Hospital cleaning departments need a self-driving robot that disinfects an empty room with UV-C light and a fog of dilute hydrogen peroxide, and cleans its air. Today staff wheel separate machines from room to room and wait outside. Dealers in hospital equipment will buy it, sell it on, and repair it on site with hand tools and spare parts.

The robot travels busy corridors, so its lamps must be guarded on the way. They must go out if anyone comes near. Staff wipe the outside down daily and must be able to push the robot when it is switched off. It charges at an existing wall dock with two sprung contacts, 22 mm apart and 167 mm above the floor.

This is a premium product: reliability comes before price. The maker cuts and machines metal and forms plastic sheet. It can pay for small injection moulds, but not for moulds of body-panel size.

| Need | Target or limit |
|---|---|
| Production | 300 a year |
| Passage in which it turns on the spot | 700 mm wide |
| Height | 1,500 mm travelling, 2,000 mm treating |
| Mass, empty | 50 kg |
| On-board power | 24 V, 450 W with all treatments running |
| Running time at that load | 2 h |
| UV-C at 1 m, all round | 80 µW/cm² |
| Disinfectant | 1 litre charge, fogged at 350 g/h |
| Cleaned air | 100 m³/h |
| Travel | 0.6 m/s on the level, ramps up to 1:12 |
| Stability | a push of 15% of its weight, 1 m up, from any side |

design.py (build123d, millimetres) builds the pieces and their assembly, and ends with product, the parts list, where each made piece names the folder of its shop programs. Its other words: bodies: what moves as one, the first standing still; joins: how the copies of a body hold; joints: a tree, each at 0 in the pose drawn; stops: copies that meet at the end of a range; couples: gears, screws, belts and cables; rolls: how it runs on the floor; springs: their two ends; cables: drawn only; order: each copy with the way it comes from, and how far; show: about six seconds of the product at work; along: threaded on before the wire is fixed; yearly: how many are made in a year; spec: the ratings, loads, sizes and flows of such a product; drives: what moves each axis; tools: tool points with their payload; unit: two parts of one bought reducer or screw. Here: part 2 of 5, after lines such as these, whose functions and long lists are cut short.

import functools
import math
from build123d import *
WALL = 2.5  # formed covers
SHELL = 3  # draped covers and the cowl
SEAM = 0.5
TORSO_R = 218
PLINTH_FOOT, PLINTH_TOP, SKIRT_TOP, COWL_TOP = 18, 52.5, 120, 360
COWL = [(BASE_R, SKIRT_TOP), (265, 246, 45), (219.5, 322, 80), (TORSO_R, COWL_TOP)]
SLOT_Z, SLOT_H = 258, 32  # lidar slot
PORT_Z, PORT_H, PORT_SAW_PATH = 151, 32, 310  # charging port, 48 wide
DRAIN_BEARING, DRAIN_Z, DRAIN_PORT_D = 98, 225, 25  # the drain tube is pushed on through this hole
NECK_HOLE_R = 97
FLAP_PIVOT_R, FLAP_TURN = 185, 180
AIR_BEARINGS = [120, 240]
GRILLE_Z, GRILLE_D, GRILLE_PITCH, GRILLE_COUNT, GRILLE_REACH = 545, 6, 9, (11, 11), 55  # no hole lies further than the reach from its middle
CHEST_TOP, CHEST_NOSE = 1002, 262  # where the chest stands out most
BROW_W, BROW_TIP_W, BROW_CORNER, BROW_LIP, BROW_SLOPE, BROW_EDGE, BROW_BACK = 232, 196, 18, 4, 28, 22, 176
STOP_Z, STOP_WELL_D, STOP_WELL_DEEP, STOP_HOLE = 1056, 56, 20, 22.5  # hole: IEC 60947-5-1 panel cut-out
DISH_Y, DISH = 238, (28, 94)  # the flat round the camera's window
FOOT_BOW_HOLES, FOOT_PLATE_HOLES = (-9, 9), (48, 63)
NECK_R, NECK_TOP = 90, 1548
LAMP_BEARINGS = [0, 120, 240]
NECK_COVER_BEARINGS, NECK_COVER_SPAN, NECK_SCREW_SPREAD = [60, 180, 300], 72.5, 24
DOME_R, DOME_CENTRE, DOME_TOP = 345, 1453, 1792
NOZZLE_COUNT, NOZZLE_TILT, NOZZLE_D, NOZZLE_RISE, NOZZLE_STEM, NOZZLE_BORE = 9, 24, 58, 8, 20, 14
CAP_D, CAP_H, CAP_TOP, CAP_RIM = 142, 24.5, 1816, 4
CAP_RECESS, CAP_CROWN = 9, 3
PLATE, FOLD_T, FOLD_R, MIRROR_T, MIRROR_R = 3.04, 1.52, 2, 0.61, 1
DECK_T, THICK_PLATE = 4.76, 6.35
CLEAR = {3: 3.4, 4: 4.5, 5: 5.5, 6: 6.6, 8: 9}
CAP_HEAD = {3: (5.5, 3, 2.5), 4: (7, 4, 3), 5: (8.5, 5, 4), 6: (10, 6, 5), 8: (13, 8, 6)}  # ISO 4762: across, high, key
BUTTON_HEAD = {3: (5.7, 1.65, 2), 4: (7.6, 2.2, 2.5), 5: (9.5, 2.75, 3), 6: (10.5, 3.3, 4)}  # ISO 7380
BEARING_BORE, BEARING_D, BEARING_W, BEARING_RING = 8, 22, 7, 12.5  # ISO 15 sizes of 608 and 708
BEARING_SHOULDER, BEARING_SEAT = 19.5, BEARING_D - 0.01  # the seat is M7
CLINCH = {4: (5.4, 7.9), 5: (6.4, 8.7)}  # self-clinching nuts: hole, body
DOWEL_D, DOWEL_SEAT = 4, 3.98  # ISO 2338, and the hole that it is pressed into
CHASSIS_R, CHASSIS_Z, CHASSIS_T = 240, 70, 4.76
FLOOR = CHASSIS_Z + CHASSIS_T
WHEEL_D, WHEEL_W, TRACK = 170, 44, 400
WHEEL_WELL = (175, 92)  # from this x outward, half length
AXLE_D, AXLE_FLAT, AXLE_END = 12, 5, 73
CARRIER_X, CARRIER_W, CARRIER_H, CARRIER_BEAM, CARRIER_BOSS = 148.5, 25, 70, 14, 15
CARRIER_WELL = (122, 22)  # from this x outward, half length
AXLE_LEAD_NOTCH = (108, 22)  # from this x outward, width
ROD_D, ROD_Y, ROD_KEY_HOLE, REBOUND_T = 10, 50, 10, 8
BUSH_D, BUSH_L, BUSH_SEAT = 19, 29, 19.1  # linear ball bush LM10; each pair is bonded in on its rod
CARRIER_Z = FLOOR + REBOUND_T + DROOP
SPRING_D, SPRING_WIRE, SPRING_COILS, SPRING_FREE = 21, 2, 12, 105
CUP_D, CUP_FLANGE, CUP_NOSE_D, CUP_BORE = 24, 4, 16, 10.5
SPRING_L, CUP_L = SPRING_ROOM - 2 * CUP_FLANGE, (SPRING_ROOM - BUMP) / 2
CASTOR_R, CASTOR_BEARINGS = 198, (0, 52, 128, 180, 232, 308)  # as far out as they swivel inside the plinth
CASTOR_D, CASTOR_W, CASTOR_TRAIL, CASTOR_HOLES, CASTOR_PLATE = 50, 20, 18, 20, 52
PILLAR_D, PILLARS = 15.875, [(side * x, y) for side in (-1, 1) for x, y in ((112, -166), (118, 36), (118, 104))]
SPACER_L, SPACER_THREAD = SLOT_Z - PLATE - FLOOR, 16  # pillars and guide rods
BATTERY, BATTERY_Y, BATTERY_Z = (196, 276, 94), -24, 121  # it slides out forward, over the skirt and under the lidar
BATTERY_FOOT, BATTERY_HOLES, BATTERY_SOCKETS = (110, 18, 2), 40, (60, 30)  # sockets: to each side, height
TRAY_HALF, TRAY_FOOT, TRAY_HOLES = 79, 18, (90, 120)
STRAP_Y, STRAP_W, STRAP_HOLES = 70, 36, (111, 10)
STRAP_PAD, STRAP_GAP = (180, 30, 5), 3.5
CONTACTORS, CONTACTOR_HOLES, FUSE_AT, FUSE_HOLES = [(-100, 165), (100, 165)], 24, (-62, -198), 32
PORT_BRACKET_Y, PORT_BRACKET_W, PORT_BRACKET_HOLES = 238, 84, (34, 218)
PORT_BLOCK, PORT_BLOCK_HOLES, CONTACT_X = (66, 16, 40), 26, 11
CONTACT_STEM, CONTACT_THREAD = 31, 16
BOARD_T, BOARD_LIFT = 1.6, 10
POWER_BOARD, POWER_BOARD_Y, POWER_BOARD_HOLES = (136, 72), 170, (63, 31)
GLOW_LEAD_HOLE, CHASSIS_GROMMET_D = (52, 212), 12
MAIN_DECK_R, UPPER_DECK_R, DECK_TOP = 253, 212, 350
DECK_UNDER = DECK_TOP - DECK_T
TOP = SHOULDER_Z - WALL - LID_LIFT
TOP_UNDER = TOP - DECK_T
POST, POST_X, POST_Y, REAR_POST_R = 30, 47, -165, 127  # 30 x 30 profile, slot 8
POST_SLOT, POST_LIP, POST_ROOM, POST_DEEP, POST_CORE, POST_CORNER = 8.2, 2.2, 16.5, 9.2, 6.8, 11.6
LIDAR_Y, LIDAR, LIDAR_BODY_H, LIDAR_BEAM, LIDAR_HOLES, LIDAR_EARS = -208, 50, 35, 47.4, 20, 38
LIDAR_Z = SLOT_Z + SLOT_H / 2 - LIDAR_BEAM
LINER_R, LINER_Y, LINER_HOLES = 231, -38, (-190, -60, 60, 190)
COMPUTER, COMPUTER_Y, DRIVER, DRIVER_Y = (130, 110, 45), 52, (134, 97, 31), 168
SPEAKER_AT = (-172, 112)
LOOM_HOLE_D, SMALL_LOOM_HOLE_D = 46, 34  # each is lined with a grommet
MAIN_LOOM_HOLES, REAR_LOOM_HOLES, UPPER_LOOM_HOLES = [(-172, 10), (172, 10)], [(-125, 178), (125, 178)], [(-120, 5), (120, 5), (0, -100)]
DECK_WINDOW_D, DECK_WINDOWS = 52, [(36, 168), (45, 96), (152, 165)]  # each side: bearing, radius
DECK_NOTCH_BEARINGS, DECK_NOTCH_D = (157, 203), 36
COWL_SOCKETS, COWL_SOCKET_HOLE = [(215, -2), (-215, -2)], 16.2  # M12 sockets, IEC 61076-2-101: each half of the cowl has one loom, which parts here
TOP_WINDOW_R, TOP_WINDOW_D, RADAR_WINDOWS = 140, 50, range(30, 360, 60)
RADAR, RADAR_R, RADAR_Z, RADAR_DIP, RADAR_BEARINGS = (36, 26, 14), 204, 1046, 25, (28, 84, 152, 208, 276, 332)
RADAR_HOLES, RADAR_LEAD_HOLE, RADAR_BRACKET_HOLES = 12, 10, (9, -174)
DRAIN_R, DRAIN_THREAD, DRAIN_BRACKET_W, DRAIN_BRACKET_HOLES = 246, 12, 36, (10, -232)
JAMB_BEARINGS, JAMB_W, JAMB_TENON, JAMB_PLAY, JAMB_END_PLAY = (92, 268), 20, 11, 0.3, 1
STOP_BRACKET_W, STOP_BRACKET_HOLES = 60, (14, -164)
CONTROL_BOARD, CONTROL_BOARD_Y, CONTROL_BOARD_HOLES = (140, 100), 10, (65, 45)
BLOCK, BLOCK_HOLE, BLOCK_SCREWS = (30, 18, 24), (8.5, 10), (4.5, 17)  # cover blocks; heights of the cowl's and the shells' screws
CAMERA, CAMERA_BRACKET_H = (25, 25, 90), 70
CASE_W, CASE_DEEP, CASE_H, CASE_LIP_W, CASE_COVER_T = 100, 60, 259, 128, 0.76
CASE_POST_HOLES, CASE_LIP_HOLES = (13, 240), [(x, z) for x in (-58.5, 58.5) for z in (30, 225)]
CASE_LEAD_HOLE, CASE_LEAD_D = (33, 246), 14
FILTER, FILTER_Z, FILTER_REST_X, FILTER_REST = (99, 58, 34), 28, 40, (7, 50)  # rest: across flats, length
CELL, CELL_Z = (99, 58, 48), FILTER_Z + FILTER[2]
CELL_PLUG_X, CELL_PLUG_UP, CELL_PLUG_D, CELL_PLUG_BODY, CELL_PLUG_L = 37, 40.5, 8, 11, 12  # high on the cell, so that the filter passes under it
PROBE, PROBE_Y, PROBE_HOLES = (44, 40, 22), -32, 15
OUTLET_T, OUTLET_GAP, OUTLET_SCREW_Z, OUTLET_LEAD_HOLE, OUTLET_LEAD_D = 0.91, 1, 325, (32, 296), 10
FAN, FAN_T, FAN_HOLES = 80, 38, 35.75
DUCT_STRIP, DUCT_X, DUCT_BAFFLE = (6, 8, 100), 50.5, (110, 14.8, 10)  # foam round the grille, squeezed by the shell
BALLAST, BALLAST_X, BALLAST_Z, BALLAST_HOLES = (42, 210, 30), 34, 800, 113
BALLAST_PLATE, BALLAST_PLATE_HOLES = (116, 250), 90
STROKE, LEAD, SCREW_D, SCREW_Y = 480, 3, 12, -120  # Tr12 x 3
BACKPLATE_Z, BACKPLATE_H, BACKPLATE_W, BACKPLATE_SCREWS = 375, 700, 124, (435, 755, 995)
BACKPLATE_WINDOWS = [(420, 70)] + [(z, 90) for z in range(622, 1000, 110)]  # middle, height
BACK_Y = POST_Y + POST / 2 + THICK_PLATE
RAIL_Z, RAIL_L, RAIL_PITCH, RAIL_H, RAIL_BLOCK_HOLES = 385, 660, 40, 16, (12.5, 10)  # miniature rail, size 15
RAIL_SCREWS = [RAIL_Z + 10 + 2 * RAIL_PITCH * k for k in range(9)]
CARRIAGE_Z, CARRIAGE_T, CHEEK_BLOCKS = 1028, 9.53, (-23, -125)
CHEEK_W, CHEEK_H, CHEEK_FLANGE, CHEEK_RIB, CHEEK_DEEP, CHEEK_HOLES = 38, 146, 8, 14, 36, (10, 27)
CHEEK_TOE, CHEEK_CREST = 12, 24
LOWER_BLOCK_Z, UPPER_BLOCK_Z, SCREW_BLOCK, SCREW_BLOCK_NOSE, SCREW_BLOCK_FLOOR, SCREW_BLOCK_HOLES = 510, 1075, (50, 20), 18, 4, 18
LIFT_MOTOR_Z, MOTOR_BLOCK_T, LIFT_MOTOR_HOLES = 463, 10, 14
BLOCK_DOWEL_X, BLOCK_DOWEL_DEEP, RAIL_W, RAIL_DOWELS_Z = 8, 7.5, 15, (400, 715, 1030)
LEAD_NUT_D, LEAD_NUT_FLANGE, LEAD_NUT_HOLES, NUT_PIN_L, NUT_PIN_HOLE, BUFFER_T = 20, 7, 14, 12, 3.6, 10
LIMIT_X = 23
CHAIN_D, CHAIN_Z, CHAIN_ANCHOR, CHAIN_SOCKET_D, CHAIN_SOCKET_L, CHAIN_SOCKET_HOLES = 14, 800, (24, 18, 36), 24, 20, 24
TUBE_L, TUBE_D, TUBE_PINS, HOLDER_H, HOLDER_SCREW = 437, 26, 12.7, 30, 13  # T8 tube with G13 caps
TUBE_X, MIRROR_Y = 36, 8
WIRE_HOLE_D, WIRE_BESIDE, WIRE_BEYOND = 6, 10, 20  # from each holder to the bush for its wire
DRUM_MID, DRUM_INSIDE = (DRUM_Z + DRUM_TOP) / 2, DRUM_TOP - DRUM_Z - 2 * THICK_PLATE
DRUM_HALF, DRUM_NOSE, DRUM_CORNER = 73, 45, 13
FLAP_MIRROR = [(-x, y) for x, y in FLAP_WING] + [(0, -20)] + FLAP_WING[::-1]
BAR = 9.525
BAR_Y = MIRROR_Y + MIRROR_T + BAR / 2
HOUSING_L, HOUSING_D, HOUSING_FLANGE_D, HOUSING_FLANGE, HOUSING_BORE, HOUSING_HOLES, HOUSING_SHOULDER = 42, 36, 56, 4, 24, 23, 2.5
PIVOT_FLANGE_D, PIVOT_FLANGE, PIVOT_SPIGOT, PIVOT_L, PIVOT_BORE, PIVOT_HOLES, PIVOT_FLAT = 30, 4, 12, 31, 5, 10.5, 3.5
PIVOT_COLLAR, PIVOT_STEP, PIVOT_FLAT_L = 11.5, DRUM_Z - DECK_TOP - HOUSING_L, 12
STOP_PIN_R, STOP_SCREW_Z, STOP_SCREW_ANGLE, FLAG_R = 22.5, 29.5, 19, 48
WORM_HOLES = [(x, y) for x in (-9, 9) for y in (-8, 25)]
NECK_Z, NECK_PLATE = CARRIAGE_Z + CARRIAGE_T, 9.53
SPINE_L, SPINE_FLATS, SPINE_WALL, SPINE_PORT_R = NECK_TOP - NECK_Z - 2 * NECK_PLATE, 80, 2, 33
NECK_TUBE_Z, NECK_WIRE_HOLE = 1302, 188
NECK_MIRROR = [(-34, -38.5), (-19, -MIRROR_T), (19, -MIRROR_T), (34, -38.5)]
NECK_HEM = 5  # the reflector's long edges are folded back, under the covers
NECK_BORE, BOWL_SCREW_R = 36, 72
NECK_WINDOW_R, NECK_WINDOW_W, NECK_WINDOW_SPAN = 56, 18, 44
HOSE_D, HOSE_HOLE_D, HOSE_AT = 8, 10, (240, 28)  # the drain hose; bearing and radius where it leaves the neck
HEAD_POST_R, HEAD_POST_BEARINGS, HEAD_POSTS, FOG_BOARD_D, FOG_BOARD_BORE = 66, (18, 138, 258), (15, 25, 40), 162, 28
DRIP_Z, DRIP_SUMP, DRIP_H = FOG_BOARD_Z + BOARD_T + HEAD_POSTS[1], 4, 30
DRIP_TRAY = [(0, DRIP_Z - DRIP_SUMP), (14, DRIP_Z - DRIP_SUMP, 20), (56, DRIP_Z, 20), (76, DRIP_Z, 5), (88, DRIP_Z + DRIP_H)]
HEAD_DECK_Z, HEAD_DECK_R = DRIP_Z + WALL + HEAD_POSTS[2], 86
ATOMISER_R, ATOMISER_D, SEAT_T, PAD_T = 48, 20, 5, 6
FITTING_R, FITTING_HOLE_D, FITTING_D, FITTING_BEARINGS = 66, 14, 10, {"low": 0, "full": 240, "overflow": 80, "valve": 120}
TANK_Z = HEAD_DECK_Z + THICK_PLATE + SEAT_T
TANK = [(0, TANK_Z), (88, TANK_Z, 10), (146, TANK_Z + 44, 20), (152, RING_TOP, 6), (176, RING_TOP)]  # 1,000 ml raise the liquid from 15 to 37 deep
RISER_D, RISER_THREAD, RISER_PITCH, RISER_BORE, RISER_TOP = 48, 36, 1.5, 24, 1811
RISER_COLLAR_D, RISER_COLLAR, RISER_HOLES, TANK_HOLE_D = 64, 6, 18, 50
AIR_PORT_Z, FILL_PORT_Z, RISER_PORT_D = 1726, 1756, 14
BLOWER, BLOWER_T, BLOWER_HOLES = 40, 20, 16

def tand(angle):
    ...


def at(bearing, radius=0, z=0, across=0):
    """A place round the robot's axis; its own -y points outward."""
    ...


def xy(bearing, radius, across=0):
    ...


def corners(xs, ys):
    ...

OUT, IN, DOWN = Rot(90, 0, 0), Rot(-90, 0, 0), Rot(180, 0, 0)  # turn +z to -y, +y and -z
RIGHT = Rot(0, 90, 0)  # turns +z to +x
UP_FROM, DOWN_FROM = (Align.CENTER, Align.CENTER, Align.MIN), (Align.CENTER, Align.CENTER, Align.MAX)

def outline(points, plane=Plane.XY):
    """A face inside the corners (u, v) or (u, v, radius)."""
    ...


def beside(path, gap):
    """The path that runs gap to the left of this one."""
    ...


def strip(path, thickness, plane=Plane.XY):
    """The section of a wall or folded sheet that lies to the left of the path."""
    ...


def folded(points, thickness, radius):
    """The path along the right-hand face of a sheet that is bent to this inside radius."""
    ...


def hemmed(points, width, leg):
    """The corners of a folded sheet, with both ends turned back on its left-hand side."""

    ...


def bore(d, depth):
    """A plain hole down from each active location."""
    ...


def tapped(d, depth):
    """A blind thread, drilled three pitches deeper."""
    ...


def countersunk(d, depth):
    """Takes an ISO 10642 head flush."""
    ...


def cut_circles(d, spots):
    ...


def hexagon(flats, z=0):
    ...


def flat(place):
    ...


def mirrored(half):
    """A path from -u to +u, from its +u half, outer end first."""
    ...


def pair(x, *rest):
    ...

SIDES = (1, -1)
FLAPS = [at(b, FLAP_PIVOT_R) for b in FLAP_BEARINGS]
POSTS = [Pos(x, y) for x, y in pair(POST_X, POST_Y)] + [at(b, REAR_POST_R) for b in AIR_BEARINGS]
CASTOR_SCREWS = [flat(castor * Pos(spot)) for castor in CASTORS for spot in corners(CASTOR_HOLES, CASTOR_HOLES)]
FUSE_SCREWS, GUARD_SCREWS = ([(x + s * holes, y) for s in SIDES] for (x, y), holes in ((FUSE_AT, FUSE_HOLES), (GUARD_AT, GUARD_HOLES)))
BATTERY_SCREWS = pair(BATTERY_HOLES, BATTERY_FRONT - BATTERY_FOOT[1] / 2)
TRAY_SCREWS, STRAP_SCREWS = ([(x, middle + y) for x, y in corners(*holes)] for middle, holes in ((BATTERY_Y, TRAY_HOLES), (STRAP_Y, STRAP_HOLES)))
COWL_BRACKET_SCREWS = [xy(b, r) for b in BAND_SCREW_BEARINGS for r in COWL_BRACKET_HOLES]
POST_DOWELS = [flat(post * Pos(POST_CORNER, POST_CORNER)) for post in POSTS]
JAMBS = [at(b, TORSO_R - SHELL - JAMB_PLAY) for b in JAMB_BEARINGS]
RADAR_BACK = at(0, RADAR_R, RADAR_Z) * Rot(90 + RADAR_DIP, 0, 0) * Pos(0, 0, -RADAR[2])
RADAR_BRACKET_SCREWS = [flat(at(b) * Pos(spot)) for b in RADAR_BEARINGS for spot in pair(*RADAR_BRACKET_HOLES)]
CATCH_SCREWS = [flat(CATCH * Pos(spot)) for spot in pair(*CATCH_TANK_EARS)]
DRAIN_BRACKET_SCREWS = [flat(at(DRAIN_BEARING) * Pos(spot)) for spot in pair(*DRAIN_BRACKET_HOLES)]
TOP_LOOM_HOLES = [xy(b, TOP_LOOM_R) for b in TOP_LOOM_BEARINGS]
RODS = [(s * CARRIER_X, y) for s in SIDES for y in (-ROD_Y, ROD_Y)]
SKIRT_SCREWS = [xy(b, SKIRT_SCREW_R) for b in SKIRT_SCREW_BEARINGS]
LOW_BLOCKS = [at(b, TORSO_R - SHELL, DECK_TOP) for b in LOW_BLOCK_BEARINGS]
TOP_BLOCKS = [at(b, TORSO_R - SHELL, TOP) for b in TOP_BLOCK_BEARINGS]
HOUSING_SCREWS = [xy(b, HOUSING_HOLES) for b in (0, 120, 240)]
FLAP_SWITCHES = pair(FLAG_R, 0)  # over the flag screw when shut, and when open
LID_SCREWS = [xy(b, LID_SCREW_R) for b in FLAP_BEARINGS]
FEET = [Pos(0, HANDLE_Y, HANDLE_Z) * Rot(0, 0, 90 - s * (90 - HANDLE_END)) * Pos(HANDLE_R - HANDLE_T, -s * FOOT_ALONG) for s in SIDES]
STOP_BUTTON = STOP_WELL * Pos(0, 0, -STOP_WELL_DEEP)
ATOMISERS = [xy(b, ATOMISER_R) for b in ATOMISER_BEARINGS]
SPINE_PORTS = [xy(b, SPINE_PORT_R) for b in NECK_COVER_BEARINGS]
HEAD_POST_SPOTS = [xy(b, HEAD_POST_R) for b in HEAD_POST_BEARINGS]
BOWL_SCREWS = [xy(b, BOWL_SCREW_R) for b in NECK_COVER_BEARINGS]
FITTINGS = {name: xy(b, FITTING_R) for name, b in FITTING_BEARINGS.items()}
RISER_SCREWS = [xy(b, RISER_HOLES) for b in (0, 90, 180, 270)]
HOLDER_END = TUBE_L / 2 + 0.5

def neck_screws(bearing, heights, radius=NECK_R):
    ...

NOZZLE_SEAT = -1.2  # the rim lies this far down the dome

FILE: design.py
NOZZLE_TOP = [(NOZZLE_D / 2, NOZZLE_SEAT), (NOZZLE_D / 2 - 0.05, NOZZLE_SEAT + 1.2), (NOZZLE_D / 2 - 4, NOZZLE_RISE, 6), (NOZZLE_BORE / 2 + 0.3, NOZZLE_RISE - 1, 1.5), (NOZZLE_BORE / 2, -7)]
NOZZLE_UNDER = [(NOZZLE_STEM / 2 - 0.15, -7), (NOZZLE_STEM / 2, NOZZLE_RISE - 3.2, 0.8), (NOZZLE_D / 2 - 5.5, NOZZLE_RISE - 2.3, 3.8), (NOZZLE_D / 2 - 2.5, NOZZLE_SEAT + 0.2)]


def make_fog_nozzle():
    with BuildPart() as nozzle:
        revolve(outline(NOZZLE_TOP + NOZZLE_UNDER, Plane.XZ), Axis.Z)
    return nozzle.part


def make_filler_cap():
    r = CAP_D / 2
    with BuildPart() as cap:
        revolve(outline([(0, CAP_H), (r, CAP_H, CAP_RIM), (r, 0), (r - CAP_RIM, 0), (r - CAP_RIM, CAP_RECESS), (RISER_THREAD / 2, CAP_RECESS), (RISER_THREAD / 2, CAP_H - CAP_CROWN), (0, CAP_H - CAP_CROWN)], Plane.XZ), Axis.Z)
    return cap.part


# ======== Chassis and running gear


def make_chassis_plate():
    with BuildPart() as plate:
        with BuildSketch():
            Circle(CHASSIS_R)
            for s in SIDES:
                (x, half), (well, side) = WHEEL_WELL, CARRIER_WELL
                add(outline([(s * u, v, r) for u, v, r in ((260, -half, 0), (x, -half, 4), (x, -side, 4), (well, -side, 6), (well, side, 6), (x, side, 4), (x, half, 4), (260, half, 0))]), mode=Mode.SUBTRACT)
                with Locations((s * well, 0)):
                    SlotOverall(2 * (well - AXLE_LEAD_NOTCH[0]), AXLE_LEAD_NOTCH[1], mode=Mode.SUBTRACT)
            with Locations((0, -16)):
                with GridLocations(88, 92, 2, 3):
                    RectangleRounded(76, 82, 12, mode=Mode.SUBTRACT)
            cut_circles(CHASSIS_GROMMET_D, [GLOW_LEAD_HOLE])
            cut_circles(CLEAR[5], RODS)
            cut_circles(5, CASTOR_SCREWS + TRAY_SCREWS + STRAP_SCREWS)
            cut_circles(4, SKIRT_SCREWS + GUARD_SCREWS + FUSE_SCREWS + COWL_BRACKET_SCREWS + pair(*PORT_BRACKET_HOLES) + [(x, y + s * CONTACTOR_HOLES) for x, y in CONTACTORS for s in SIDES])
            cut_circles(3, [(x, POWER_BOARD_Y + y) for x, y in corners(*POWER_BOARD_HOLES)])
        extrude(amount=CHASSIS_T)
        with Locations([Pos(spot) * DOWN for spot in PILLARS]):
            countersunk(6, CHASSIS_T)
    return plate.part


CARRIER_FOOT = CARRIER_Z - WHEEL_D / 2  # above the axle


def make_wheel_carrier():
    """A yoke: two posts for the ball bushes, and a boss for the axle below its beam."""
    beam, top, inner, outer = CARRIER_FOOT + CARRIER_BEAM, CARRIER_FOOT + CARRIER_H, ROD_Y - CARRIER_W / 2, ROD_Y + CARRIER_W / 2
    side = [(CARRIER_BOSS, -CARRIER_BOSS, 10), (CARRIER_BOSS, CARRIER_FOOT, 8), (outer, CARRIER_FOOT, 0), (outer, top, 0), (inner, top, 0), (inner, beam, 10)]
    with BuildPart() as carrier:
        extrude(outline(mirrored(side), Plane.YZ), amount=CARRIER_W / 2, both=True)
        with Locations(Pos(CARRIER_W / 2) * RIGHT):
            bore(AXLE_D + 0.1, CARRIER_W)
        with Locations((0, 0, beam)):
            bore(6, beam)
        with Locations([(0, s * ROD_Y, top) for s in SIDES]):
            bore(BUSH_SEAT, CARRIER_H)
    return carrier.part


def deck_spacer(d, screw_d):
    """Stands between chassis and main deck, tapped at both ends."""
    with BuildPart() as bar:
        Cylinder(d / 2, SPACER_L, align=UP_FROM)
        chamfer(bar.edges().filter_by(GeomType.CIRCLE), 0.5)
        with Locations(Pos(0, 0, SPACER_L), DOWN):
            tapped(screw_d, SPACER_THREAD)
    return bar.part


def make_guide_rod():
    """Its carrier sets it upright before its screws are tightened."""
    return deck_spacer(ROD_D, 5)


def make_wheel_spring():
    with BuildPart() as spring:
        Cylinder(SPRING_D / 2, SPRING_L, align=UP_FROM)
        Cylinder(SPRING_D / 2 - SPRING_WIRE, SPRING_L, align=UP_FROM, mode=Mode.SUBTRACT)
    return spring.part


def make_spring_cup():
    """One seats each end of a spring; their noses meet to stop the wheel's rise."""
    hole, nose, rim = CUP_BORE / 2, CUP_NOSE_D / 2, CUP_D / 2
    with BuildPart() as cup:
        revolve(outline([(hole, 0), (rim, 0), (rim, CUP_FLANGE), (nose, CUP_FLANGE), (nose, CUP_L - 0.5), (nose - 0.5, CUP_L), (hole, CUP_L)], Plane.XZ), Axis.Z)
    return cup.part


def rubber_ring(outside, hole, thickness):
    with BuildPart() as ring:
        with BuildSketch():
            Circle(outside / 2)
            Circle(hole / 2, mode=Mode.SUBTRACT)
        extrude(amount=thickness)
    return ring.part


def make_rebound_washer():
    return rubber_ring(28, ROD_D - 0.3, REBOUND_T)


def make_pillar():
    return deck_spacer(PILLAR_D, 6)


TRAY_FOLDS = mirrored([(TRAY_HALF + TRAY_FOOT, 0), (TRAY_HALF, 0), (TRAY_HALF, BATTERY_Z - FLOOR - FOLD_T)])


def make_battery_tray():
    """Holds the pack above the skirt's rim; the supply leads run under it."""
    with BuildPart() as tray:
        extrude(strip(folded(TRAY_FOLDS, FOLD_T, FOLD_R), FOLD_T, Plane.XZ.offset(-BATTERY_Y - BATTERY[1] / 2)), amount=BATTERY[1] + BATTERY_FOOT[1])
        with BuildSketch():
            with Locations((0, BATTERY_Y)):
                with GridLocations(1, 130, 1, 2):
                    RectangleRounded(110, 104, 20)
            with Locations(BATTERY_SCREWS):
                Circle(CLINCH[5][0] / 2)
            with Locations(TRAY_SCREWS):
                Circle(CLEAR[5] / 2)
        extrude(amount=BATTERY_Z, mode=Mode.SUBTRACT)
    return tray.part


STRAP_FOLDS = mirrored([(STRAP_HOLES[0] + 8, 0), (BATTERY[0] / 2 + 0.5, 0), (BATTERY[0] / 2 + 0.5, BATTERY_Z - FLOOR + BATTERY[2] + STRAP_GAP)])


def make_battery_strap():
    """The pack's rear end slides in under it."""
    with BuildPart() as strap:
        extrude(strip(folded(STRAP_FOLDS, FOLD_T, FOLD_R), FOLD_T, Plane.XZ), amount=STRAP_W / 2, both=True)
        with Locations([(x, y, FOLD_T) for x, y in corners(*STRAP_HOLES)]):
            bore(CLEAR[5], FOLD_T)
    return strap.part


PORT_MID = PORT_Z + PORT_H / 2
PORT_FOLDS = [(-30, 0), (0, 0), (0, PORT_MID - FLOOR + 20)]


def make_port_bracket():
    middle = PORT_MID - FLOOR
    with BuildPart() as bracket:
        extrude(strip(folded(PORT_FOLDS, PLATE, PLATE), PLATE, Plane.YZ), amount=PORT_BRACKET_W / 2, both=True)
        with Locations([(x, y - PORT_BRACKET_Y, PLATE) for x, y in pair(*PORT_BRACKET_HOLES)]):
            bore(CLEAR[4], PLATE)
        with Locations(pair(CASTOR_HOLES, CASTOR_R + CASTOR_HOLES - PORT_BRACKET_Y, PLATE)):  # for the tips of the castor's screws
            bore(CLEAR[6], PLATE)
        with BuildSketch(Plane.XZ):
            with Locations((0, middle)):
                SlotCenterToCenter(2 * CONTACT_X, 19)
            with Locations(pair(PORT_BLOCK_HOLES, middle)):
                Circle(CLEAR[4] / 2)
        extrude(amount=PLATE, mode=Mode.SUBTRACT)
    return bracket.part


def make_contact_block():
    width, thick, high = PORT_BLOCK
    with BuildPart() as block:
        with BuildSketch():
            RectangleRounded(width, high, 4)
            cut_circles(5.1, pair(CONTACT_X, 0))
            cut_circles(4, pair(PORT_BLOCK_HOLES, 0))
        extrude(amount=thick)
    return block.part


def make_charging_contact():
    with BuildPart() as contact:
        revolve(outline([(0, 4), (7.5, 4), (8.5, 3), (8.5, 0), (2.5, 0), (2.5, 0.5 - CONTACT_STEM), (2, -CONTACT_STEM), (0, -CONTACT_STEM)], Plane.XZ), Axis.Z)
    return contact.part


# ======== Frame


def post_section():
    half, room = POST / 2, POST_ROOM / 2
    side = [(POST_SLOT / 2, half + 1), (POST_SLOT / 2, half - POST_LIP), (room, half - POST_LIP), (room, half - 5), (4, half - POST_DEEP)]
    with BuildSketch() as section:
        RectangleRounded(POST, POST, 2)
        with PolarLocations(0, 4):
            add(outline(side + [(-x, y) for x, y in side[::-1]]), mode=Mode.SUBTRACT)
        cut_circles(POST_CORE, [(0, 0)])
        cut_circles(4.2, corners(POST_CORNER, POST_CORNER))
    return section.sketch


def make_post():
    length = TOP_UNDER - DECK_TOP
    with BuildPart() as post:
        extrude(post_section(), amount=length)
        with Locations(Pos(0, 0, length), DOWN):
            bore(8, 22)
    return post.part


def make_short_post():
    length = DECK_UNDER - SLOT_Z
    with BuildPart() as post:
        extrude(post_section(), amount=length)
        Cylinder(4.25, length, align=UP_FROM, mode=Mode.SUBTRACT)
    return post.part


UNIT_EARS = 6  # fixing holes of the cased units lie this far outside their bodies
COMPUTER_SCREWS = [(x, COMPUTER_Y + y) for x, y in corners(COMPUTER[0] / 2 + UNIT_EARS, 35)]
DRIVER_SCREWS = [(x, DRIVER_Y + y + 10) for x, y in corners(DRIVER[0] / 2 + UNIT_EARS, 24)]
SPEAKER_SCREWS = [(SPEAKER_AT[0] + x, SPEAKER_AT[1] + y) for x, y in ((-21, -21), (21, 21))]
LINER_SCREWS = [(x, LINER_Y + 13) for x in LINER_HOLES]


def make_main_deck():
    with BuildPart() as deck:
        with BuildSketch():
            Circle(MAIN_DECK_R)
            with Locations((0, LIDAR_Y)):
                RectangleRounded(LIDAR + 2, LIDAR + 2, 3, mode=Mode.SUBTRACT)
            with Locations((0, COMPUTER_Y), (0, DRIVER_Y)):
                RectangleRounded(116, 84, 12, mode=Mode.SUBTRACT)
            cut_circles(LOOM_HOLE_D, MAIN_LOOM_HOLES)
            cut_circles(SMALL_LOOM_HOLE_D, REAR_LOOM_HOLES)
            cut_circles(44, [SPEAKER_AT])
            cut_circles(DECK_NOTCH_D, [xy(b, MAIN_DECK_R) for b in DECK_NOTCH_BEARINGS])  # the rear cowl's loom comes away through these
            cut_circles(COWL_SOCKET_HOLE, COWL_SOCKETS)
            cut_circles(CLEAR[8], [flat(post) for post in POSTS])
            cut_circles(CLEAR[6], PILLARS)
            cut_circles(CLEAR[5], RODS)
            cut_circles(3, COMPUTER_SCREWS + DRIVER_SCREWS + LINER_SCREWS + pair(LIDAR_EARS, LIDAR_Y) + SPEAKER_SCREWS + DRAIN_BRACKET_SCREWS)
        extrude(amount=PLATE)
    return deck.part


LIDAR_DROP = SLOT_Z - PLATE - LIDAR_Z
LIDAR_FOLDS = mirrored([(LIDAR_EARS + 10, LIDAR_DROP - FOLD_T), (LIDAR / 2 + 4, LIDAR_DROP - FOLD_T), (LIDAR / 2 + 4, -FOLD_T)])


def make_lidar_bracket():
    with BuildPart() as bracket:
        extrude(strip(folded(LIDAR_FOLDS, FOLD_T, FOLD_R), FOLD_T, Plane.XZ), amount=LIDAR / 2, both=True)
        with Locations(pair(LIDAR_EARS, 0, LIDAR_DROP)):
            bore(CLEAR[3], FOLD_T)
        with Locations([(0, y) for y in (-LIDAR_HOLES, LIDAR_HOLES)]):
            bore(CLEAR[3], FOLD_T)
    return bracket.part


LINER_FOLDS = [(-LINER_R, SLOT_H), (LINER_Y, SLOT_H), (LINER_Y, 0), (LINER_Y + 22, 0)]


def make_bay_liner():
    with BuildPart() as liner:
        extrude(strip(folded(LINER_FOLDS, FOLD_T, FOLD_R), FOLD_T, Plane.YZ), amount=226, both=True)
        Cylinder(LINER_R, 3 * SLOT_H, mode=Mode.INTERSECT)
        with BuildSketch():
            with Locations(POSTS[:2]):
                RectangleRounded(POST + 2, POST + 2, 2)
            with Locations((0, LIDAR_Y - 15)):
                SlotCenterToCenter(30, LIDAR - 2, rotation=90)
            with Locations(LINER_SCREWS):
                Circle(CLEAR[3] / 2)
            with Locations(RODS[::2]):
                Circle(ROD_KEY_HOLE / 2)
        extrude(amount=2 * SLOT_H, mode=Mode.SUBTRACT)
    return liner.part


def cut_locating_holes():
    """For the dowels that clock the posts, and the tenons of the jambs."""
    cut_circles(DOWEL_SEAT, POST_DOWELS)
    with Locations([jamb * Pos(0, JAMB_W - JAMB_TENON / 2) for jamb in JAMBS]):
        Rectangle(PLATE + JAMB_PLAY, JAMB_TENON + JAMB_PLAY, mode=Mode.SUBTRACT)


def make_jamb():
    """Backs the rear shell's free edge beside a flap. The foot tenon is bonded into the deck; the other slides in the top plate."""
    length, step, tenon = TOP_UNDER - DECK_TOP - JAMB_END_PLAY, JAMB_W - JAMB_TENON, DECK_T - JAMB_PLAY
    with BuildPart() as jamb:
        extrude(outline([(0, 0), (step, 0), (step, -tenon, 1), (JAMB_W, -tenon, 1), (JAMB_W, length + tenon, 1), (step, length + tenon, 1), (step, length), (0, length)]), amount=PLATE / 2, both=True)
    return jamb.part


def make_upper_deck():
    with BuildPart() as deck:
        with BuildSketch():
            Circle(UPPER_DECK_R)
            with Locations([at(b, REAR_POST_R + POST / 2 + 30) for b in AIR_BEARINGS]):
                RectangleRounded(CASE_W - 12, 44, 8, mode=Mode.SUBTRACT)
            with Locations((0, CONTROL_BOARD_Y)):
                RectangleRounded(108, 76, 12, mode=Mode.SUBTRACT)
            cut_circles(LOOM_HOLE_D, UPPER_LOOM_HOLES)
            cut_circles(SMALL_LOOM_HOLE_D, [(0, POST_Y)])
            cut_circles(DECK_WINDOW_D, [xy(s * b, r) for b, r in DECK_WINDOWS for s in SIDES])
            cut_circles(CLEAR[8], [flat(post) for post in POSTS])
            cut_locating_holes()
            cut_circles(11, [flat(flap) for flap in FLAPS])
            cut_circles(ROD_KEY_HOLE, RODS)
            cut_circles(4, [flat(flap * Pos(spot)) for flap in FLAPS for spot in HOUSING_SCREWS] + [flat(block * Pos(BLOCK_HOLE)) for block in LOW_BLOCKS] + CATCH_SCREWS)
            cut_circles(3, [(x, CONTROL_BOARD_Y + y) for x, y in corners(*CONTROL_BOARD_HOLES)])
        extrude(amount=DECK_T)
        with Locations([flap * Pos(x, y, DECK_T) for flap in FLAPS for x, y in WORM_HOLES]):
            countersunk(3, DECK_T)
    return deck.part


def make_top_plate():
    with BuildPart() as plate:
        with BuildSketch():
            Circle(UPPER_DECK_R)
            Circle(NECK_HOLE_R, mode=Mode.SUBTRACT)
            side = [(150, -CHEST_NOSE, 0), (150, -165, 0), (100, -165, 6), (100, -184, 6)]  # clears the brow and the chest's flange
            add(outline(side + [(-x, y, r) for x, y, r in side[::-1]]), mode=Mode.SUBTRACT)
            cut_circles(SMALL_LOOM_HOLE_D, TOP_LOOM_HOLES)
            cut_circles(16, [flat(flap) for flap in FLAPS])
            cut_circles(CLEAR[8], [flat(post) for post in POSTS])
            cut_circles(CLEAR[5], [flat(foot * Pos(-x, 0)) for foot in FEET for x in FOOT_PLATE_HOLES])
            cut_circles(8, [flat(flap * Pos(spot)) for flap in FLAPS for spot in FLAP_SWITCHES])
            cut_circles(4, [flat(flap * Pos(spot)) for flap in FLAPS for spot in HOUSING_SCREWS] + [flat(block * Pos(BLOCK_HOLE)) for block in TOP_BLOCKS])
            cut_circles(4, LID_SCREWS)
            cut_circles(3, RADAR_BRACKET_SCREWS)
            cut_circles(5, pair(*STOP_BRACKET_HOLES))
            cut_circles(TOP_WINDOW_D, [xy(b, TOP_WINDOW_R) for b in RADAR_WINDOWS])
            cut_locating_holes()
        extrude(amount=DECK_T)
    return plate.part


RADAR_TOE = (RADAR_BACK * Pos(0, -10)).position
RADAR_FOLDS = [(RADAR_BRACKET_HOLES[1] + 7, TOP_UNDER), (RADAR_TOE.Y - (TOP_UNDER - RADAR_TOE.Z) * tand(RADAR_DIP), TOP_UNDER), (RADAR_TOE.Y, RADAR_TOE.Z)]


def make_radar_bracket():
    with BuildPart() as bracket:
        extrude(strip(folded(RADAR_FOLDS, FOLD_T, FOLD_R), FOLD_T, Plane.YZ), amount=RADAR[0] / 2, both=True)
        with Locations(pair(*RADAR_BRACKET_HOLES, TOP_UNDER) + [RADAR_BACK * Pos(spot) for spot in pair(RADAR_HOLES, 0)]):
            bore(CLEAR[3], FOLD_T)
        with Locations(RADAR_BACK):
            bore(RADAR_LEAD_HOLE, FOLD_T)
    return bracket.part


DRAIN_FOLDS = [(DRAIN_BRACKET_HOLES[1] + 10, SLOT_Z - PLATE), (-DRAIN_R, SLOT_Z - PLATE), (-DRAIN_R, DRAIN_Z - 12)]


def make_drain_bracket():
    with BuildPart() as bracket:
        extrude(strip(folded(DRAIN_FOLDS, FOLD_T, FOLD_R), FOLD_T, Plane.YZ), amount=DRAIN_BRACKET_W / 2, both=True)
        with Locations(pair(*DRAIN_BRACKET_HOLES, SLOT_Z - PLATE)):
            bore(CLEAR[3], FOLD_T)
        with Locations(at(0, DRAIN_R, DRAIN_Z) * OUT):
            bore(DRAIN_THREAD + 0.3, FOLD_T)
    return bracket.part


STOP_TOE = (STOP_BUTTON * Pos(0, -20, -SHELL - PLATE)).position
STOP_FOLDS = [(STOP_TOE.Y, STOP_TOE.Z), (STOP_TOE.Y + (TOP - STOP_TOE.Z) * tand(BROW_SLOPE), TOP), (STOP_BRACKET_HOLES[1] + 10, TOP)]

def make_stop_bracket():
    """Lies under the stop button's nut, and leads a blow on the button into the top plate."""
    with BuildPart() as bracket:
        extrude(strip(folded(STOP_FOLDS, PLATE, PLATE), PLATE, Plane.YZ), amount=STOP_BRACKET_W / 2, both=True)
        with Locations(STOP_BUTTON):
            bore(STOP_HOLE, SHELL + 2 * PLATE)
        with Locations(pair(*STOP_BRACKET_HOLES, TOP + PLATE)):
            bore(CLEAR[5], PLATE)
    return bracket.part


CAMERA_BACK = DISH_Y - WALL - 0.5 - CAMERA[1]  # forward of the axis
CAMERA_REACH = CAMERA_BACK + POST_Y - POST / 2
CAMERA_FOLDS = mirrored([(POST_X + 13, 0), (28, 0), (28, FOLD_T - CAMERA_REACH)])[::-1]


def make_camera_bracket():
    with BuildPart() as bracket:
        extrude(strip(folded(CAMERA_FOLDS, FOLD_T, FOLD_R), FOLD_T), amount=CAMERA_BRACKET_H / 2, both=True)
        with Locations([Pos(x, -FOLD_T) * OUT for x in (-POST_X, POST_X)]):
            bore(CLEAR[5], FOLD_T)
        with Locations([Pos(0, -CAMERA_REACH, z) * OUT for z in (-22.5, 22.5)]):
            bore(CLEAR[3], FOLD_T)
    return bracket.part


# ======== Air modules and ballasts

CASE_FOLDS = mirrored([(CASE_LIP_W / 2, FOLD_T - CASE_DEEP), (CASE_W / 2 + FOLD_T, FOLD_T - CASE_DEEP), (CASE_W / 2 + FOLD_T, 0)])[::-1]
CASE_ROOF = CASE_H + 1
CASE_COVER_FOLDS = [(-CASE_DEEP, 0), (-CASE_DEEP, CASE_ROOF), (-1, CASE_ROOF)]
CELL_PLUG, FILTER_RESTS = (CELL_PLUG_X, CELL_Z + CELL_PLUG_UP), pair(FILTER_REST_X, FILTER_Z - FILTER_REST[0] / 2)


def make_air_case():
    with BuildPart() as case:
        extrude(strip(folded(CASE_FOLDS, FOLD_T, FOLD_R), FOLD_T), amount=CASE_H)
        for d, y, spots in ((CLEAR[5], -FOLD_T, [(0, z) for z in CASE_POST_HOLES]), (CLEAR[4], -FOLD_T, FILTER_RESTS), (2.2, -CASE_DEEP, CASE_LIP_HOLES),
                            (CASE_LEAD_D, -FOLD_T, [CASE_LEAD_HOLE]), (CELL_PLUG_D + 0.3, -FOLD_T, [CELL_PLUG])):
            with Locations([Pos(x, y, z) * OUT for x, z in spots]):
                bore(d, FOLD_T)
    return case.part


def make_air_case_cover():
    t, fan = CASE_COVER_T, GRILLE_Z - DECK_TOP
    with BuildPart() as cover:
        extrude(strip(folded(CASE_COVER_FOLDS, t, MIRROR_R), t, Plane.YZ), amount=CASE_LIP_W / 2, both=True)
        with BuildSketch(Plane.XZ.offset(CASE_DEEP)):
            with Locations((0, fan)):
                Circle(FAN / 2 - 2)
                with Locations(corners(FAN_HOLES, FAN_HOLES)):
                    Circle(CLEAR[4] / 2)
            with Locations((0, CELL_Z + CELL[2] / 2)):
                Rectangle(CELL[0] + 1, CELL[2] + 1)
            with Locations(CASE_LIP_HOLES):
                Circle(CLEAR[3] / 2)
        extrude(amount=t, mode=Mode.SUBTRACT)
        with Locations(pair(PROBE_HOLES, PROBE_Y, CASE_ROOF + t)):
            bore(CLEAR[3], t)
    return cover.part


OUTLET_FOLDS = mirrored([(CASE_W / 2, REAR_POST_R + POST / 2 - MAIN_DECK_R), (CASE_W / 2, 0)])[::-1]


def make_outlet_duct():
    """Three walls between the decks, from under the filter to the holes in the cowl; its sides are cut to the cowl's slope."""
    back = REAR_POST_R + POST / 2
    slope = [(back - math.sqrt(r**2 - (CASE_W / 2) ** 2), z, corner) for r, z, corner in beside(COWL, SHELL + OUTLET_GAP)]
    with BuildPart() as duct:
        extrude(strip(folded(OUTLET_FOLDS, OUTLET_T, MIRROR_R), OUTLET_T, Plane.XY.offset(SLOT_Z)), amount=DECK_UNDER - SLOT_Z - SEAM)
        extrude(outline([(back, SKIRT_TOP)] + slope + [(back, COWL_TOP)], Plane.YZ), amount=CASE_W, both=True, mode=Mode.INTERSECT)
        for d, (x, z) in ((CLEAR[5], (0, OUTLET_SCREW_Z)), (OUTLET_LEAD_D, OUTLET_LEAD_HOLE)):
            with Locations(Pos(x, -OUTLET_T, z) * OUT):
                bore(d, OUTLET_T)
    return duct.part


def make_duct_baffle():
    """Closes the gap between the flat cover and the round shell, above and below the grille."""
    width, crown, thick = DUCT_BAFFLE
    with BuildPart() as baffle:
        with BuildSketch():
            with BuildLine():
                Polyline((-width / 2, -7), (-width / 2, 0), (width / 2, 0), (width / 2, -7))
                ThreePointArc((width / 2, -7), (0, -crown), (-width / 2, -7))
            make_face()
        extrude(amount=thick)
    return baffle.part


def make_ballast_plate():
    with BuildPart() as plate:
        with BuildSketch():
            RectangleRounded(*BALLAST_PLATE, 6)
            with GridLocations(2 * BALLAST_X, 104, 2, 2):
                SlotOverall(90, 28, rotation=90, mode=Mode.SUBTRACT)
            cut_circles(CLEAR[5], [(0, s * BALLAST_PLATE_HOLES) for s in SIDES])
            cut_circles(3, corners(BALLAST_X, BALLAST_HOLES))
        extrude(amount=PLATE)
    return plate.part


# ======== Lift

BLOCK_SCREWS_Z = (LOWER_BLOCK_Z + SCREW_BLOCK[1] / 2, UPPER_BLOCK_Z - SCREW_BLOCK[1] / 2, LIFT_MOTOR_Z + MOTOR_BLOCK_T / 2)
LIMITS = [(LIMIT_X, CARRIAGE_Z + CARRIAGE_T / 2 - drop) for drop in (0, STROKE)]
# One dowel places each block, which turns about it into line with the lead screw before its screws are tightened. The upper block hangs upside down.
BLOCK_DOWEL_SPOTS = list(zip((BLOCK_DOWEL_X, -BLOCK_DOWEL_X, BLOCK_DOWEL_X), BLOCK_SCREWS_Z))
RAIL_DOWEL_SPOTS = [(POST_X - (RAIL_W + DOWEL_D) / 2, z) for z in RAIL_DOWELS_Z]  # the left rail is laid against these; the carriage sets the right one


def make_backplate():
    """Lies with its rail face up; y runs up the robot from the plate's foot."""
    with BuildPart() as plate:
        with BuildSketch():
            with Locations((0, BACKPLATE_H / 2)):
                RectangleRounded(BACKPLATE_W, BACKPLATE_H, 3)
            for z, high in BACKPLATE_WINDOWS:
                with Locations((0, z - BACKPLATE_Z)):
                    RectangleRounded(56, high, 10, mode=Mode.SUBTRACT)
            cut_circles(3, [spot for z in RAIL_SCREWS for spot in pair(POST_X, z - BACKPLATE_Z)])
            cut_circles(CLEAR[5], [spot for z in BLOCK_SCREWS_Z for spot in pair(SCREW_BLOCK_HOLES, z - BACKPLATE_Z)])
            cut_circles(8, [(-x, z - BACKPLATE_Z) for x, z in LIMITS])
            cut_circles(DOWEL_SEAT, [(-x, z - BACKPLATE_Z) for x, z in BLOCK_DOWEL_SPOTS + RAIL_DOWEL_SPOTS])
        extrude(amount=-THICK_PLATE)
        with Locations([spot for z in BACKPLATE_SCREWS for spot in pair(POST_X, z - BACKPLATE_Z)]):
            countersunk(5, THICK_PLATE)
    return plate.part


def lift_block_outline():
    half = SCREW_BLOCK[0] / 2
    return outline([(-half, BACK_Y - SCREW_Y), (half, BACK_Y - SCREW_Y), (half, SCREW_BLOCK_NOSE + 2, 10), (-half, SCREW_BLOCK_NOSE + 2, 10)])


def make_screw_bearing_block():
    high = SCREW_BLOCK[1]
    with BuildPart() as block:
        extrude(lift_block_outline(), amount=high)
        with Locations((0, 0, high)):
            bore(BEARING_SEAT, high - SCREW_BLOCK_FLOOR)
            bore(BEARING_SHOULDER, high)
            Cone(BEARING_SEAT / 2, BEARING_SEAT / 2 + 0.4, 0.4, align=DOWN_FROM, mode=Mode.SUBTRACT)
        with Locations([Pos(x, BACK_Y - SCREW_Y, high / 2) * OUT for x in (-SCREW_BLOCK_HOLES, SCREW_BLOCK_HOLES)]):
            tapped(5, 12)
        with Locations(Pos(BLOCK_DOWEL_X, BACK_Y - SCREW_Y, high / 2) * OUT):
            bore(DOWEL_D, BLOCK_DOWEL_DEEP)
    return block.part


LIFT_MOTOR_SCREWS = [xy(b, LIFT_MOTOR_HOLES) for b in (0, 90, 180, 270)]


def make_lift_motor_block():
    with BuildPart() as block:
        extrude(lift_block_outline(), amount=MOTOR_BLOCK_T)
        with Locations((0, 0, MOTOR_BLOCK_T)):
            bore(BEARING_D, MOTOR_BLOCK_T)  # takes the gearbox's pilot
            with Locations(LIFT_MOTOR_SCREWS):
                bore(CLEAR[3], MOTOR_BLOCK_T)
        with Locations([Pos(x, BACK_Y - SCREW_Y, MOTOR_BLOCK_T / 2) * OUT for x in (-SCREW_BLOCK_HOLES, SCREW_BLOCK_HOLES)]):
            tapped(5, 12)
        with Locations(Pos(BLOCK_DOWEL_X, BACK_Y - SCREW_Y, MOTOR_BLOCK_T / 2) * OUT):
            bore(DOWEL_D, BLOCK_DOWEL_DEEP)
    return block.part


CHEEK_SCREWS = [(x, z + dz) for z in CHEEK_BLOCKS for x, dz in corners(*RAIL_BLOCK_HOLES)]


def make_carriage_cheek():
    with BuildPart() as cheek:
        with Locations((0, CHEEK_FLANGE / 2)):
            Box(CHEEK_W, CHEEK_FLANGE, CHEEK_H, align=DOWN_FROM)
        extrude(outline([(0, 0), (0, -CHEEK_H), (CHEEK_TOE, -CHEEK_H), (CHEEK_DEEP, -CHEEK_CREST), (CHEEK_DEEP, 0)], Plane.YZ), amount=CHEEK_RIB / 2, both=True)
        with Locations([Pos(x, CHEEK_FLANGE, z) * IN for x, z in CHEEK_SCREWS]):
            bore(CLEAR[3], CHEEK_FLANGE)
        with Locations([(0, y) for y in CHEEK_HOLES]):
            tapped(5, 13)
    return cheek.part


CHEEK_Y = BACK_Y + RAIL_H
CARRIAGE_SCREWS = [spot for y in CHEEK_HOLES for spot in pair(POST_X, CHEEK_Y + y)]
NUT_PINS = [(x, SCREW_Y + y) for x, y in (xy(b, LEAD_NUT_HOLES) for b in (45, 135, 225, 315))]


def make_carriage_plate():
    side = [(31, BACK_Y + 3.5, 2), (31, CHEEK_Y - 1, 2), (POST_X + CHEEK_W / 2, CHEEK_Y - 1, 3), (POST_X + CHEEK_W / 2, -70, 20), (36, 48, 26)]
    with BuildPart() as plate:
        with BuildSketch():
            add(outline(side + [(-x, y, r) for x, y, r in side[::-1]]))
            cut_circles(NECK_BORE, [(0, 0), (0, -64)])
            cut_circles(LEAD_NUT_D + 0.4, [(0, SCREW_Y)])
            cut_circles(CLEAR[5], CARRIAGE_SCREWS + SPINE_PORTS)
            cut_circles(NUT_PIN_HOLE, NUT_PINS)
            cut_circles(HOSE_HOLE_D, [xy(*HOSE_AT)])
            cut_circles(3, pair(CHAIN_SOCKET_HOLES, 0))
        extrude(amount=CARRIAGE_T)
    return plate.part


def make_lift_buffer():
    return rubber_ring(36, 15, BUFFER_T)


# ======== Flaps, drawn open: the tubes face -y


def make_flap_end_plate():
    inner = TORSO_R - SHELL - 0.1
    edge = math.sqrt(inner**2 - DRUM_HALF**2) - FLAP_PIVOT_R
    with BuildPart() as plate:
        with BuildSketch():
            with BuildLine():
                ThreePointArc((-DRUM_HALF, edge), (0, inner - FLAP_PIVOT_R), (DRUM_HALF, edge))
                Line((DRUM_HALF, edge), (DRUM_HALF, -DRUM_CORNER))
                ThreePointArc((DRUM_HALF, -DRUM_CORNER), (0, -DRUM_NOSE), (-DRUM_HALF, -DRUM_CORNER))
                Line((-DRUM_HALF, -DRUM_CORNER), (-DRUM_HALF, edge))
            make_face()
            cut_circles(PIVOT_SPIGOT, [(0, 0)])
            cut_circles(CLEAR[4], [(0, s * PIVOT_HOLES) for s in SIDES])
            cut_circles(6, [(-STOP_PIN_R, 0)])
            cut_circles(4, [(FLAG_R, 0)])
        extrude(amount=THICK_PLATE)
        with Locations(pair(TUBE_X, BAR_Y, THICK_PLATE)):
            countersunk(4, THICK_PLATE)
    return plate.part


def make_flap_bar():
    with BuildPart() as bar:
        Box(BAR, BAR, DRUM_INSIDE)
        with Locations(Pos(0, 0, DRUM_INSIDE / 2), Pos(0, 0, -DRUM_INSIDE / 2) * DOWN):
            tapped(4, 12)
        with Locations([Pos(0, -BAR / 2, s * (HOLDER_END - HOLDER_SCREW)) * OUT for s in SIDES]):
            bore(4, BAR)
    return bar.part


def make_flap_reflector():
    with BuildPart() as mirror_sheet:
        extrude(strip(folded(FLAP_MIRROR, MIRROR_T, MIRROR_R), MIRROR_T), amount=DRUM_INSIDE / 2 - 0.3, both=True)
        for d, x, z in ((CLEAR[4], TUBE_X, HOLDER_END - HOLDER_SCREW), (WIRE_HOLE_D, TUBE_X + WIRE_BESIDE, HOLDER_END + WIRE_BEYOND)):
            with Locations([Pos(u, MIRROR_Y, v) * OUT for u, v in corners(x, z)]):
                bore(d, MIRROR_T)
    return mirror_sheet.part


STOP_SCREWS = [at(s * (90 - STOP_SCREW_ANGLE), HOUSING_D / 2, STOP_SCREW_Z) * OUT for s in SIDES]


def make_flap_housing():
    body, seat, floor = HOUSING_D / 2, BEARING_SEAT / 2, HOUSING_L - BEARING_W
    with BuildPart() as housing:
        revolve(outline([(HOUSING_BORE / 2, 0), (HOUSING_FLANGE_D / 2, 0), (HOUSING_FLANGE_D / 2, HOUSING_FLANGE), (body, HOUSING_FLANGE), (body, HOUSING_L - 0.5), (body - 0.5, HOUSING_L), (seat + 0.4, HOUSING_L),
                         (seat, HOUSING_L - 0.4), (seat, floor), (BEARING_SHOULDER / 2, floor), (BEARING_SHOULDER / 2, floor - HOUSING_SHOULDER), (HOUSING_BORE / 2, floor - HOUSING_SHOULDER)], Plane.XZ), Axis.Z)
        with Locations([(x, y, HOUSING_FLANGE) for x, y in HOUSING_SCREWS]):
            bore(CLEAR[4], HOUSING_FLANGE)
        with Locations(Pos(0, body, 21) * IN):  # the key reaches the clutch's upper hub here
            bore(9, body)
        with Locations(STOP_SCREWS):
            bore(5, body - 9)
    return housing.part


def make_flap_pivot():
    """Hollow for the lamp wires; the flat drives it."""
    journal, hole, spigot, collar = BEARING_BORE / 2, PIVOT_BORE / 2, PIVOT_SPIGOT / 2 - 0.03, PIVOT_COLLAR / 2
    with BuildPart() as pivot:
        revolve(outline([(hole, -4), (spigot - 0.4, -4), (spigot, -3.6), (spigot, 0), (PIVOT_FLANGE_D / 2, 0), (PIVOT_FLANGE_D / 2, PIVOT_FLANGE), (collar, PIVOT_FLANGE), (collar, PIVOT_STEP), (journal, PIVOT_STEP),
                         (journal, PIVOT_L - 0.4), (journal - 0.4, PIVOT_L), (hole, PIVOT_L)], Plane.XZ), Axis.Z)
        with Locations((PIVOT_FLAT + 2, 0, PIVOT_L)):
            Box(4, BEARING_BORE, PIVOT_FLAT_L, align=DOWN_FROM, mode=Mode.SUBTRACT)
        with Locations([(0, s * PIVOT_HOLES, PIVOT_FLANGE) for s in SIDES]):
            bore(4, PIVOT_FLANGE)
    return pivot.part


# ======== Neck and head


def spine_section():
    with BuildSketch() as section:
        add(hexagon(SPINE_FLATS))
        fillet(section.vertices(), 3)
        add(hexagon(SPINE_FLATS - 2 * SPINE_WALL), mode=Mode.SUBTRACT)
        with Locations([at(b, SPINE_FLATS / 2 - 3) for b in LAMP_BEARINGS]):  # ribs that take the lamp holders' screws
            Rectangle(8, 4)
        with Locations(SPINE_PORTS):
            Circle(4.6)
        with Locations([at(b, SPINE_PORT_R + 4) for b in NECK_COVER_BEARINGS]):
            Rectangle(5, 4)
        cut_circles(4.2, SPINE_PORTS)
    return section.sketch


NECK_MID = NECK_TUBE_Z - NECK_Z - NECK_PLATE  # the tubes' middle, up the spine


def make_neck_spine():
    with BuildPart() as spine:
        extrude(spine_section(), amount=SPINE_L)
        with Locations([end for x, y in SPINE_PORTS for end in (Pos(x, y, SPINE_L), Pos(x, y) * DOWN)]):
            bore(5, 18)
        for d, across, reach in ((4, 0, HOLDER_END - HOLDER_SCREW), (WIRE_HOLE_D, WIRE_BESIDE, NECK_WIRE_HOLE)):
            with Locations([at(b, SPINE_FLATS / 2, NECK_MID + s * reach, across) * OUT for b in LAMP_BEARINGS for s in SIDES]):
                bore(d, 6)
    return spine.part


def make_neck_end_plate():
    with BuildPart() as plate:
        with BuildSketch():
            Circle(NECK_R - SHELL)
            cut_circles(NECK_BORE, [(0, 0)])
            cut_circles(4, BOWL_SCREWS)
            cut_circles(CLEAR[4], HEAD_POST_SPOTS)
            cut_circles(HOSE_HOLE_D, [xy(-HOSE_AT[0], HOSE_AT[1])])  # the lower plate lies face down
            for b in NECK_COVER_BEARINGS:
                SlotArc(CenterArc((0, 0), NECK_WINDOW_R, b - 90 - NECK_WINDOW_SPAN / 2, NECK_WINDOW_SPAN), NECK_WINDOW_W, mode=Mode.SUBTRACT)
        extrude(amount=NECK_PLATE)
        with Locations([(x, y, NECK_PLATE) for x, y in SPINE_PORTS]):
            countersunk(5, NECK_PLATE)
        with Locations([place for b in NECK_COVER_BEARINGS for place in neck_screws(b, [0], NECK_R - SHELL)]):
            tapped(3, 9)
    return plate.part


NECK_MIRROR_FOLDS = hemmed(NECK_MIRROR, 2 * (MIRROR_R + MIRROR_T), NECK_HEM)


def make_neck_reflector():
    with BuildPart() as mirror_sheet:
        extrude(strip(folded(NECK_MIRROR_FOLDS, MIRROR_T, MIRROR_R), MIRROR_T), amount=SPINE_L - 0.6)
        for d, across, reach in ((CLEAR[4], 0, HOLDER_END - HOLDER_SCREW), (WIRE_HOLE_D, WIRE_BESIDE, NECK_WIRE_HOLE)):
            with Locations([Pos(across, -MIRROR_T, NECK_MID - 0.3 + s * reach) * OUT for s in SIDES]):
                bore(d, MIRROR_T)
    return mirror_sheet.part


def make_head_deck():
    with BuildPart() as deck:
        with BuildSketch():
            Circle(HEAD_DECK_R)
            cut_circles(RISER_BORE, [(0, 0)])
            cut_circles(14.5, ATOMISERS + list(FITTINGS.values()))
            cut_circles(4, HEAD_POST_SPOTS)
            cut_circles(3, corners(BLOWER_HOLES, BLOWER_HOLES))
        extrude(amount=THICK_PLATE)
        with Locations([Pos(spot) * DOWN for spot in RISER_SCREWS]):
            countersunk(4, THICK_PLATE)
    return deck.part


def make_blower_spacer():
    """Gives the blower's air room to turn into the riser."""
    with BuildPart() as ring:
        with BuildSketch():
            Circle(30)
            Circle(17.5, mode=Mode.SUBTRACT)
            cut_circles(CLEAR[3], corners(BLOWER_HOLES, BLOWER_HOLES))
        extrude(amount=THICK_PLATE)
    return ring.part


def make_reservoir():
    """Its brim closes the dome, so that fog which settles runs back."""
    with BuildPart() as tank:
        revolve(strip(TANK, WALL, Plane.XZ), Axis.Z)
        with Locations((0, 0, TANK_Z + WALL)):
            bore(TANK_HOLE_D, WALL)
            with Locations(ATOMISERS):
                bore(ATOMISER_D, WALL)
            with Locations(*FITTINGS.values()):
                bore(FITTING_HOLE_D, WALL)
    return tank.part


def make_drip_tray():
    """Roofs the board; what leaks, overflows or is let out of the reservoir runs to the drain hose in its middle."""
    with BuildPart() as tray:
        revolve(strip(DRIP_TRAY, WALL, Plane.XZ), Axis.Z)
        split(bisect_by=Plane.XY.offset(DRIP_Z + DRIP_H), keep=Keep.BOTTOM)
        with Locations((0, 0, DRIP_Z + WALL)):
            bore(FITTING_HOLE_D, WALL + DRIP_SUMP)
            with Locations(HEAD_POST_SPOTS):
                bore(CLEAR[4], WALL)
    return tray.part


def make_tank_pad():
    """One lies on each side of the reservoir's floor."""
    return rubber_ring(RISER_COLLAR_D, TANK_HOLE_D, PAD_T)


RISER_Z = HEAD_DECK_Z + THICK_PLATE
RISER_SEAT = 2 * SEAT_T + WALL  # with its foot screwed down on the deck, its collar squeezes both pads by a sixth
RISER_SHOULDER, RISER_L = DOME_TOP - WALL - RISER_Z, RISER_TOP - RISER_Z
RISER_WEB = (AIR_PORT_Z + 14 - RISER_Z, FILL_PORT_Z - 7.5 - RISER_Z)


def make_air_riser():
    """Air comes up its lower half and out over the liquid; disinfectant is poured down its upper half."""
    thread, body, hole, collar = RISER_THREAD / 2, RISER_D / 2, RISER_BORE / 2, RISER_COLLAR_D / 2
    with BuildPart() as riser:
        revolve(outline([(hole, 0), (body - 0.5, 0), (body, 0.5), (body, RISER_SEAT), (collar, RISER_SEAT), (collar, RISER_SEAT + RISER_COLLAR), (body, RISER_SEAT + RISER_COLLAR), (body, RISER_SHOULDER),
                         (thread, RISER_SHOULDER), (thread, RISER_L - 1), (thread - 1, RISER_L), (hole, RISER_L), (hole, RISER_WEB[1]), (0, RISER_WEB[1]), (0, RISER_WEB[0]), (hole, RISER_WEB[0])], Plane.XZ), Axis.Z)
        with Locations([Pos(spot) * DOWN for spot in RISER_SCREWS]):
            tapped(4, 21)
        with Locations([at(first + b, body, z - RISER_Z) * OUT for z, first in ((AIR_PORT_Z, 90), (FILL_PORT_Z, 30)) for b in (0, 120, 240)]):
            bore(RISER_PORT_D, body - 8)
    return riser.part


# ======== Boards


def circuit_board(size, holes):
    with BuildPart() as board:
        with BuildSketch():
            RectangleRounded(*size, 3)
            cut_circles(3.2, corners(*holes))
        extrude(amount=BOARD_T)
    return board.part


def make_power_board():
    return circuit_board(POWER_BOARD, POWER_BOARD_HOLES)


def make_control_board():
    return circuit_board(CONTROL_BOARD, CONTROL_BOARD_HOLES)


def make_atomiser_board():
    with BuildPart() as board:
        with BuildSketch():
            Circle(FOG_BOARD_D / 2)
            cut_circles(FOG_BOARD_BORE, [(0, 0)])
            cut_circles(4.3, HEAD_POST_SPOTS)
        extrude(amount=BOARD_T)
    return board.part


# ======== Bought parts


def screw(d, length, head, key, top, deep):
    tip = [(0, -length), (d / 2 - 0.1 * d, -length), (d / 2, 0.1 * d - length)]
    with BuildPart() as part:
        revolve(outline(tip + head + [(0, top)], Plane.XZ), Axis.Z)
        extrude(hexagon(key, top), amount=-deep, mode=Mode.SUBTRACT)
    return part.part


@functools.cache
def cap_screw(d, length):
    across, high, key = CAP_HEAD[d]
    return screw(d, length, [(d / 2, 0), (across / 2, 0), (across / 2, high)], key, high, high / 2)


@functools.cache
def button_screw(d, length):
    across, high, key = BUTTON_HEAD[d]
    return screw(d, length, [(d / 2, 0), (across / 2, 0), (across / 2, 0.15 * high), (0.4 * across, 0.62 * high), (0.26 * across, high)], key, high, 0.6 * high)
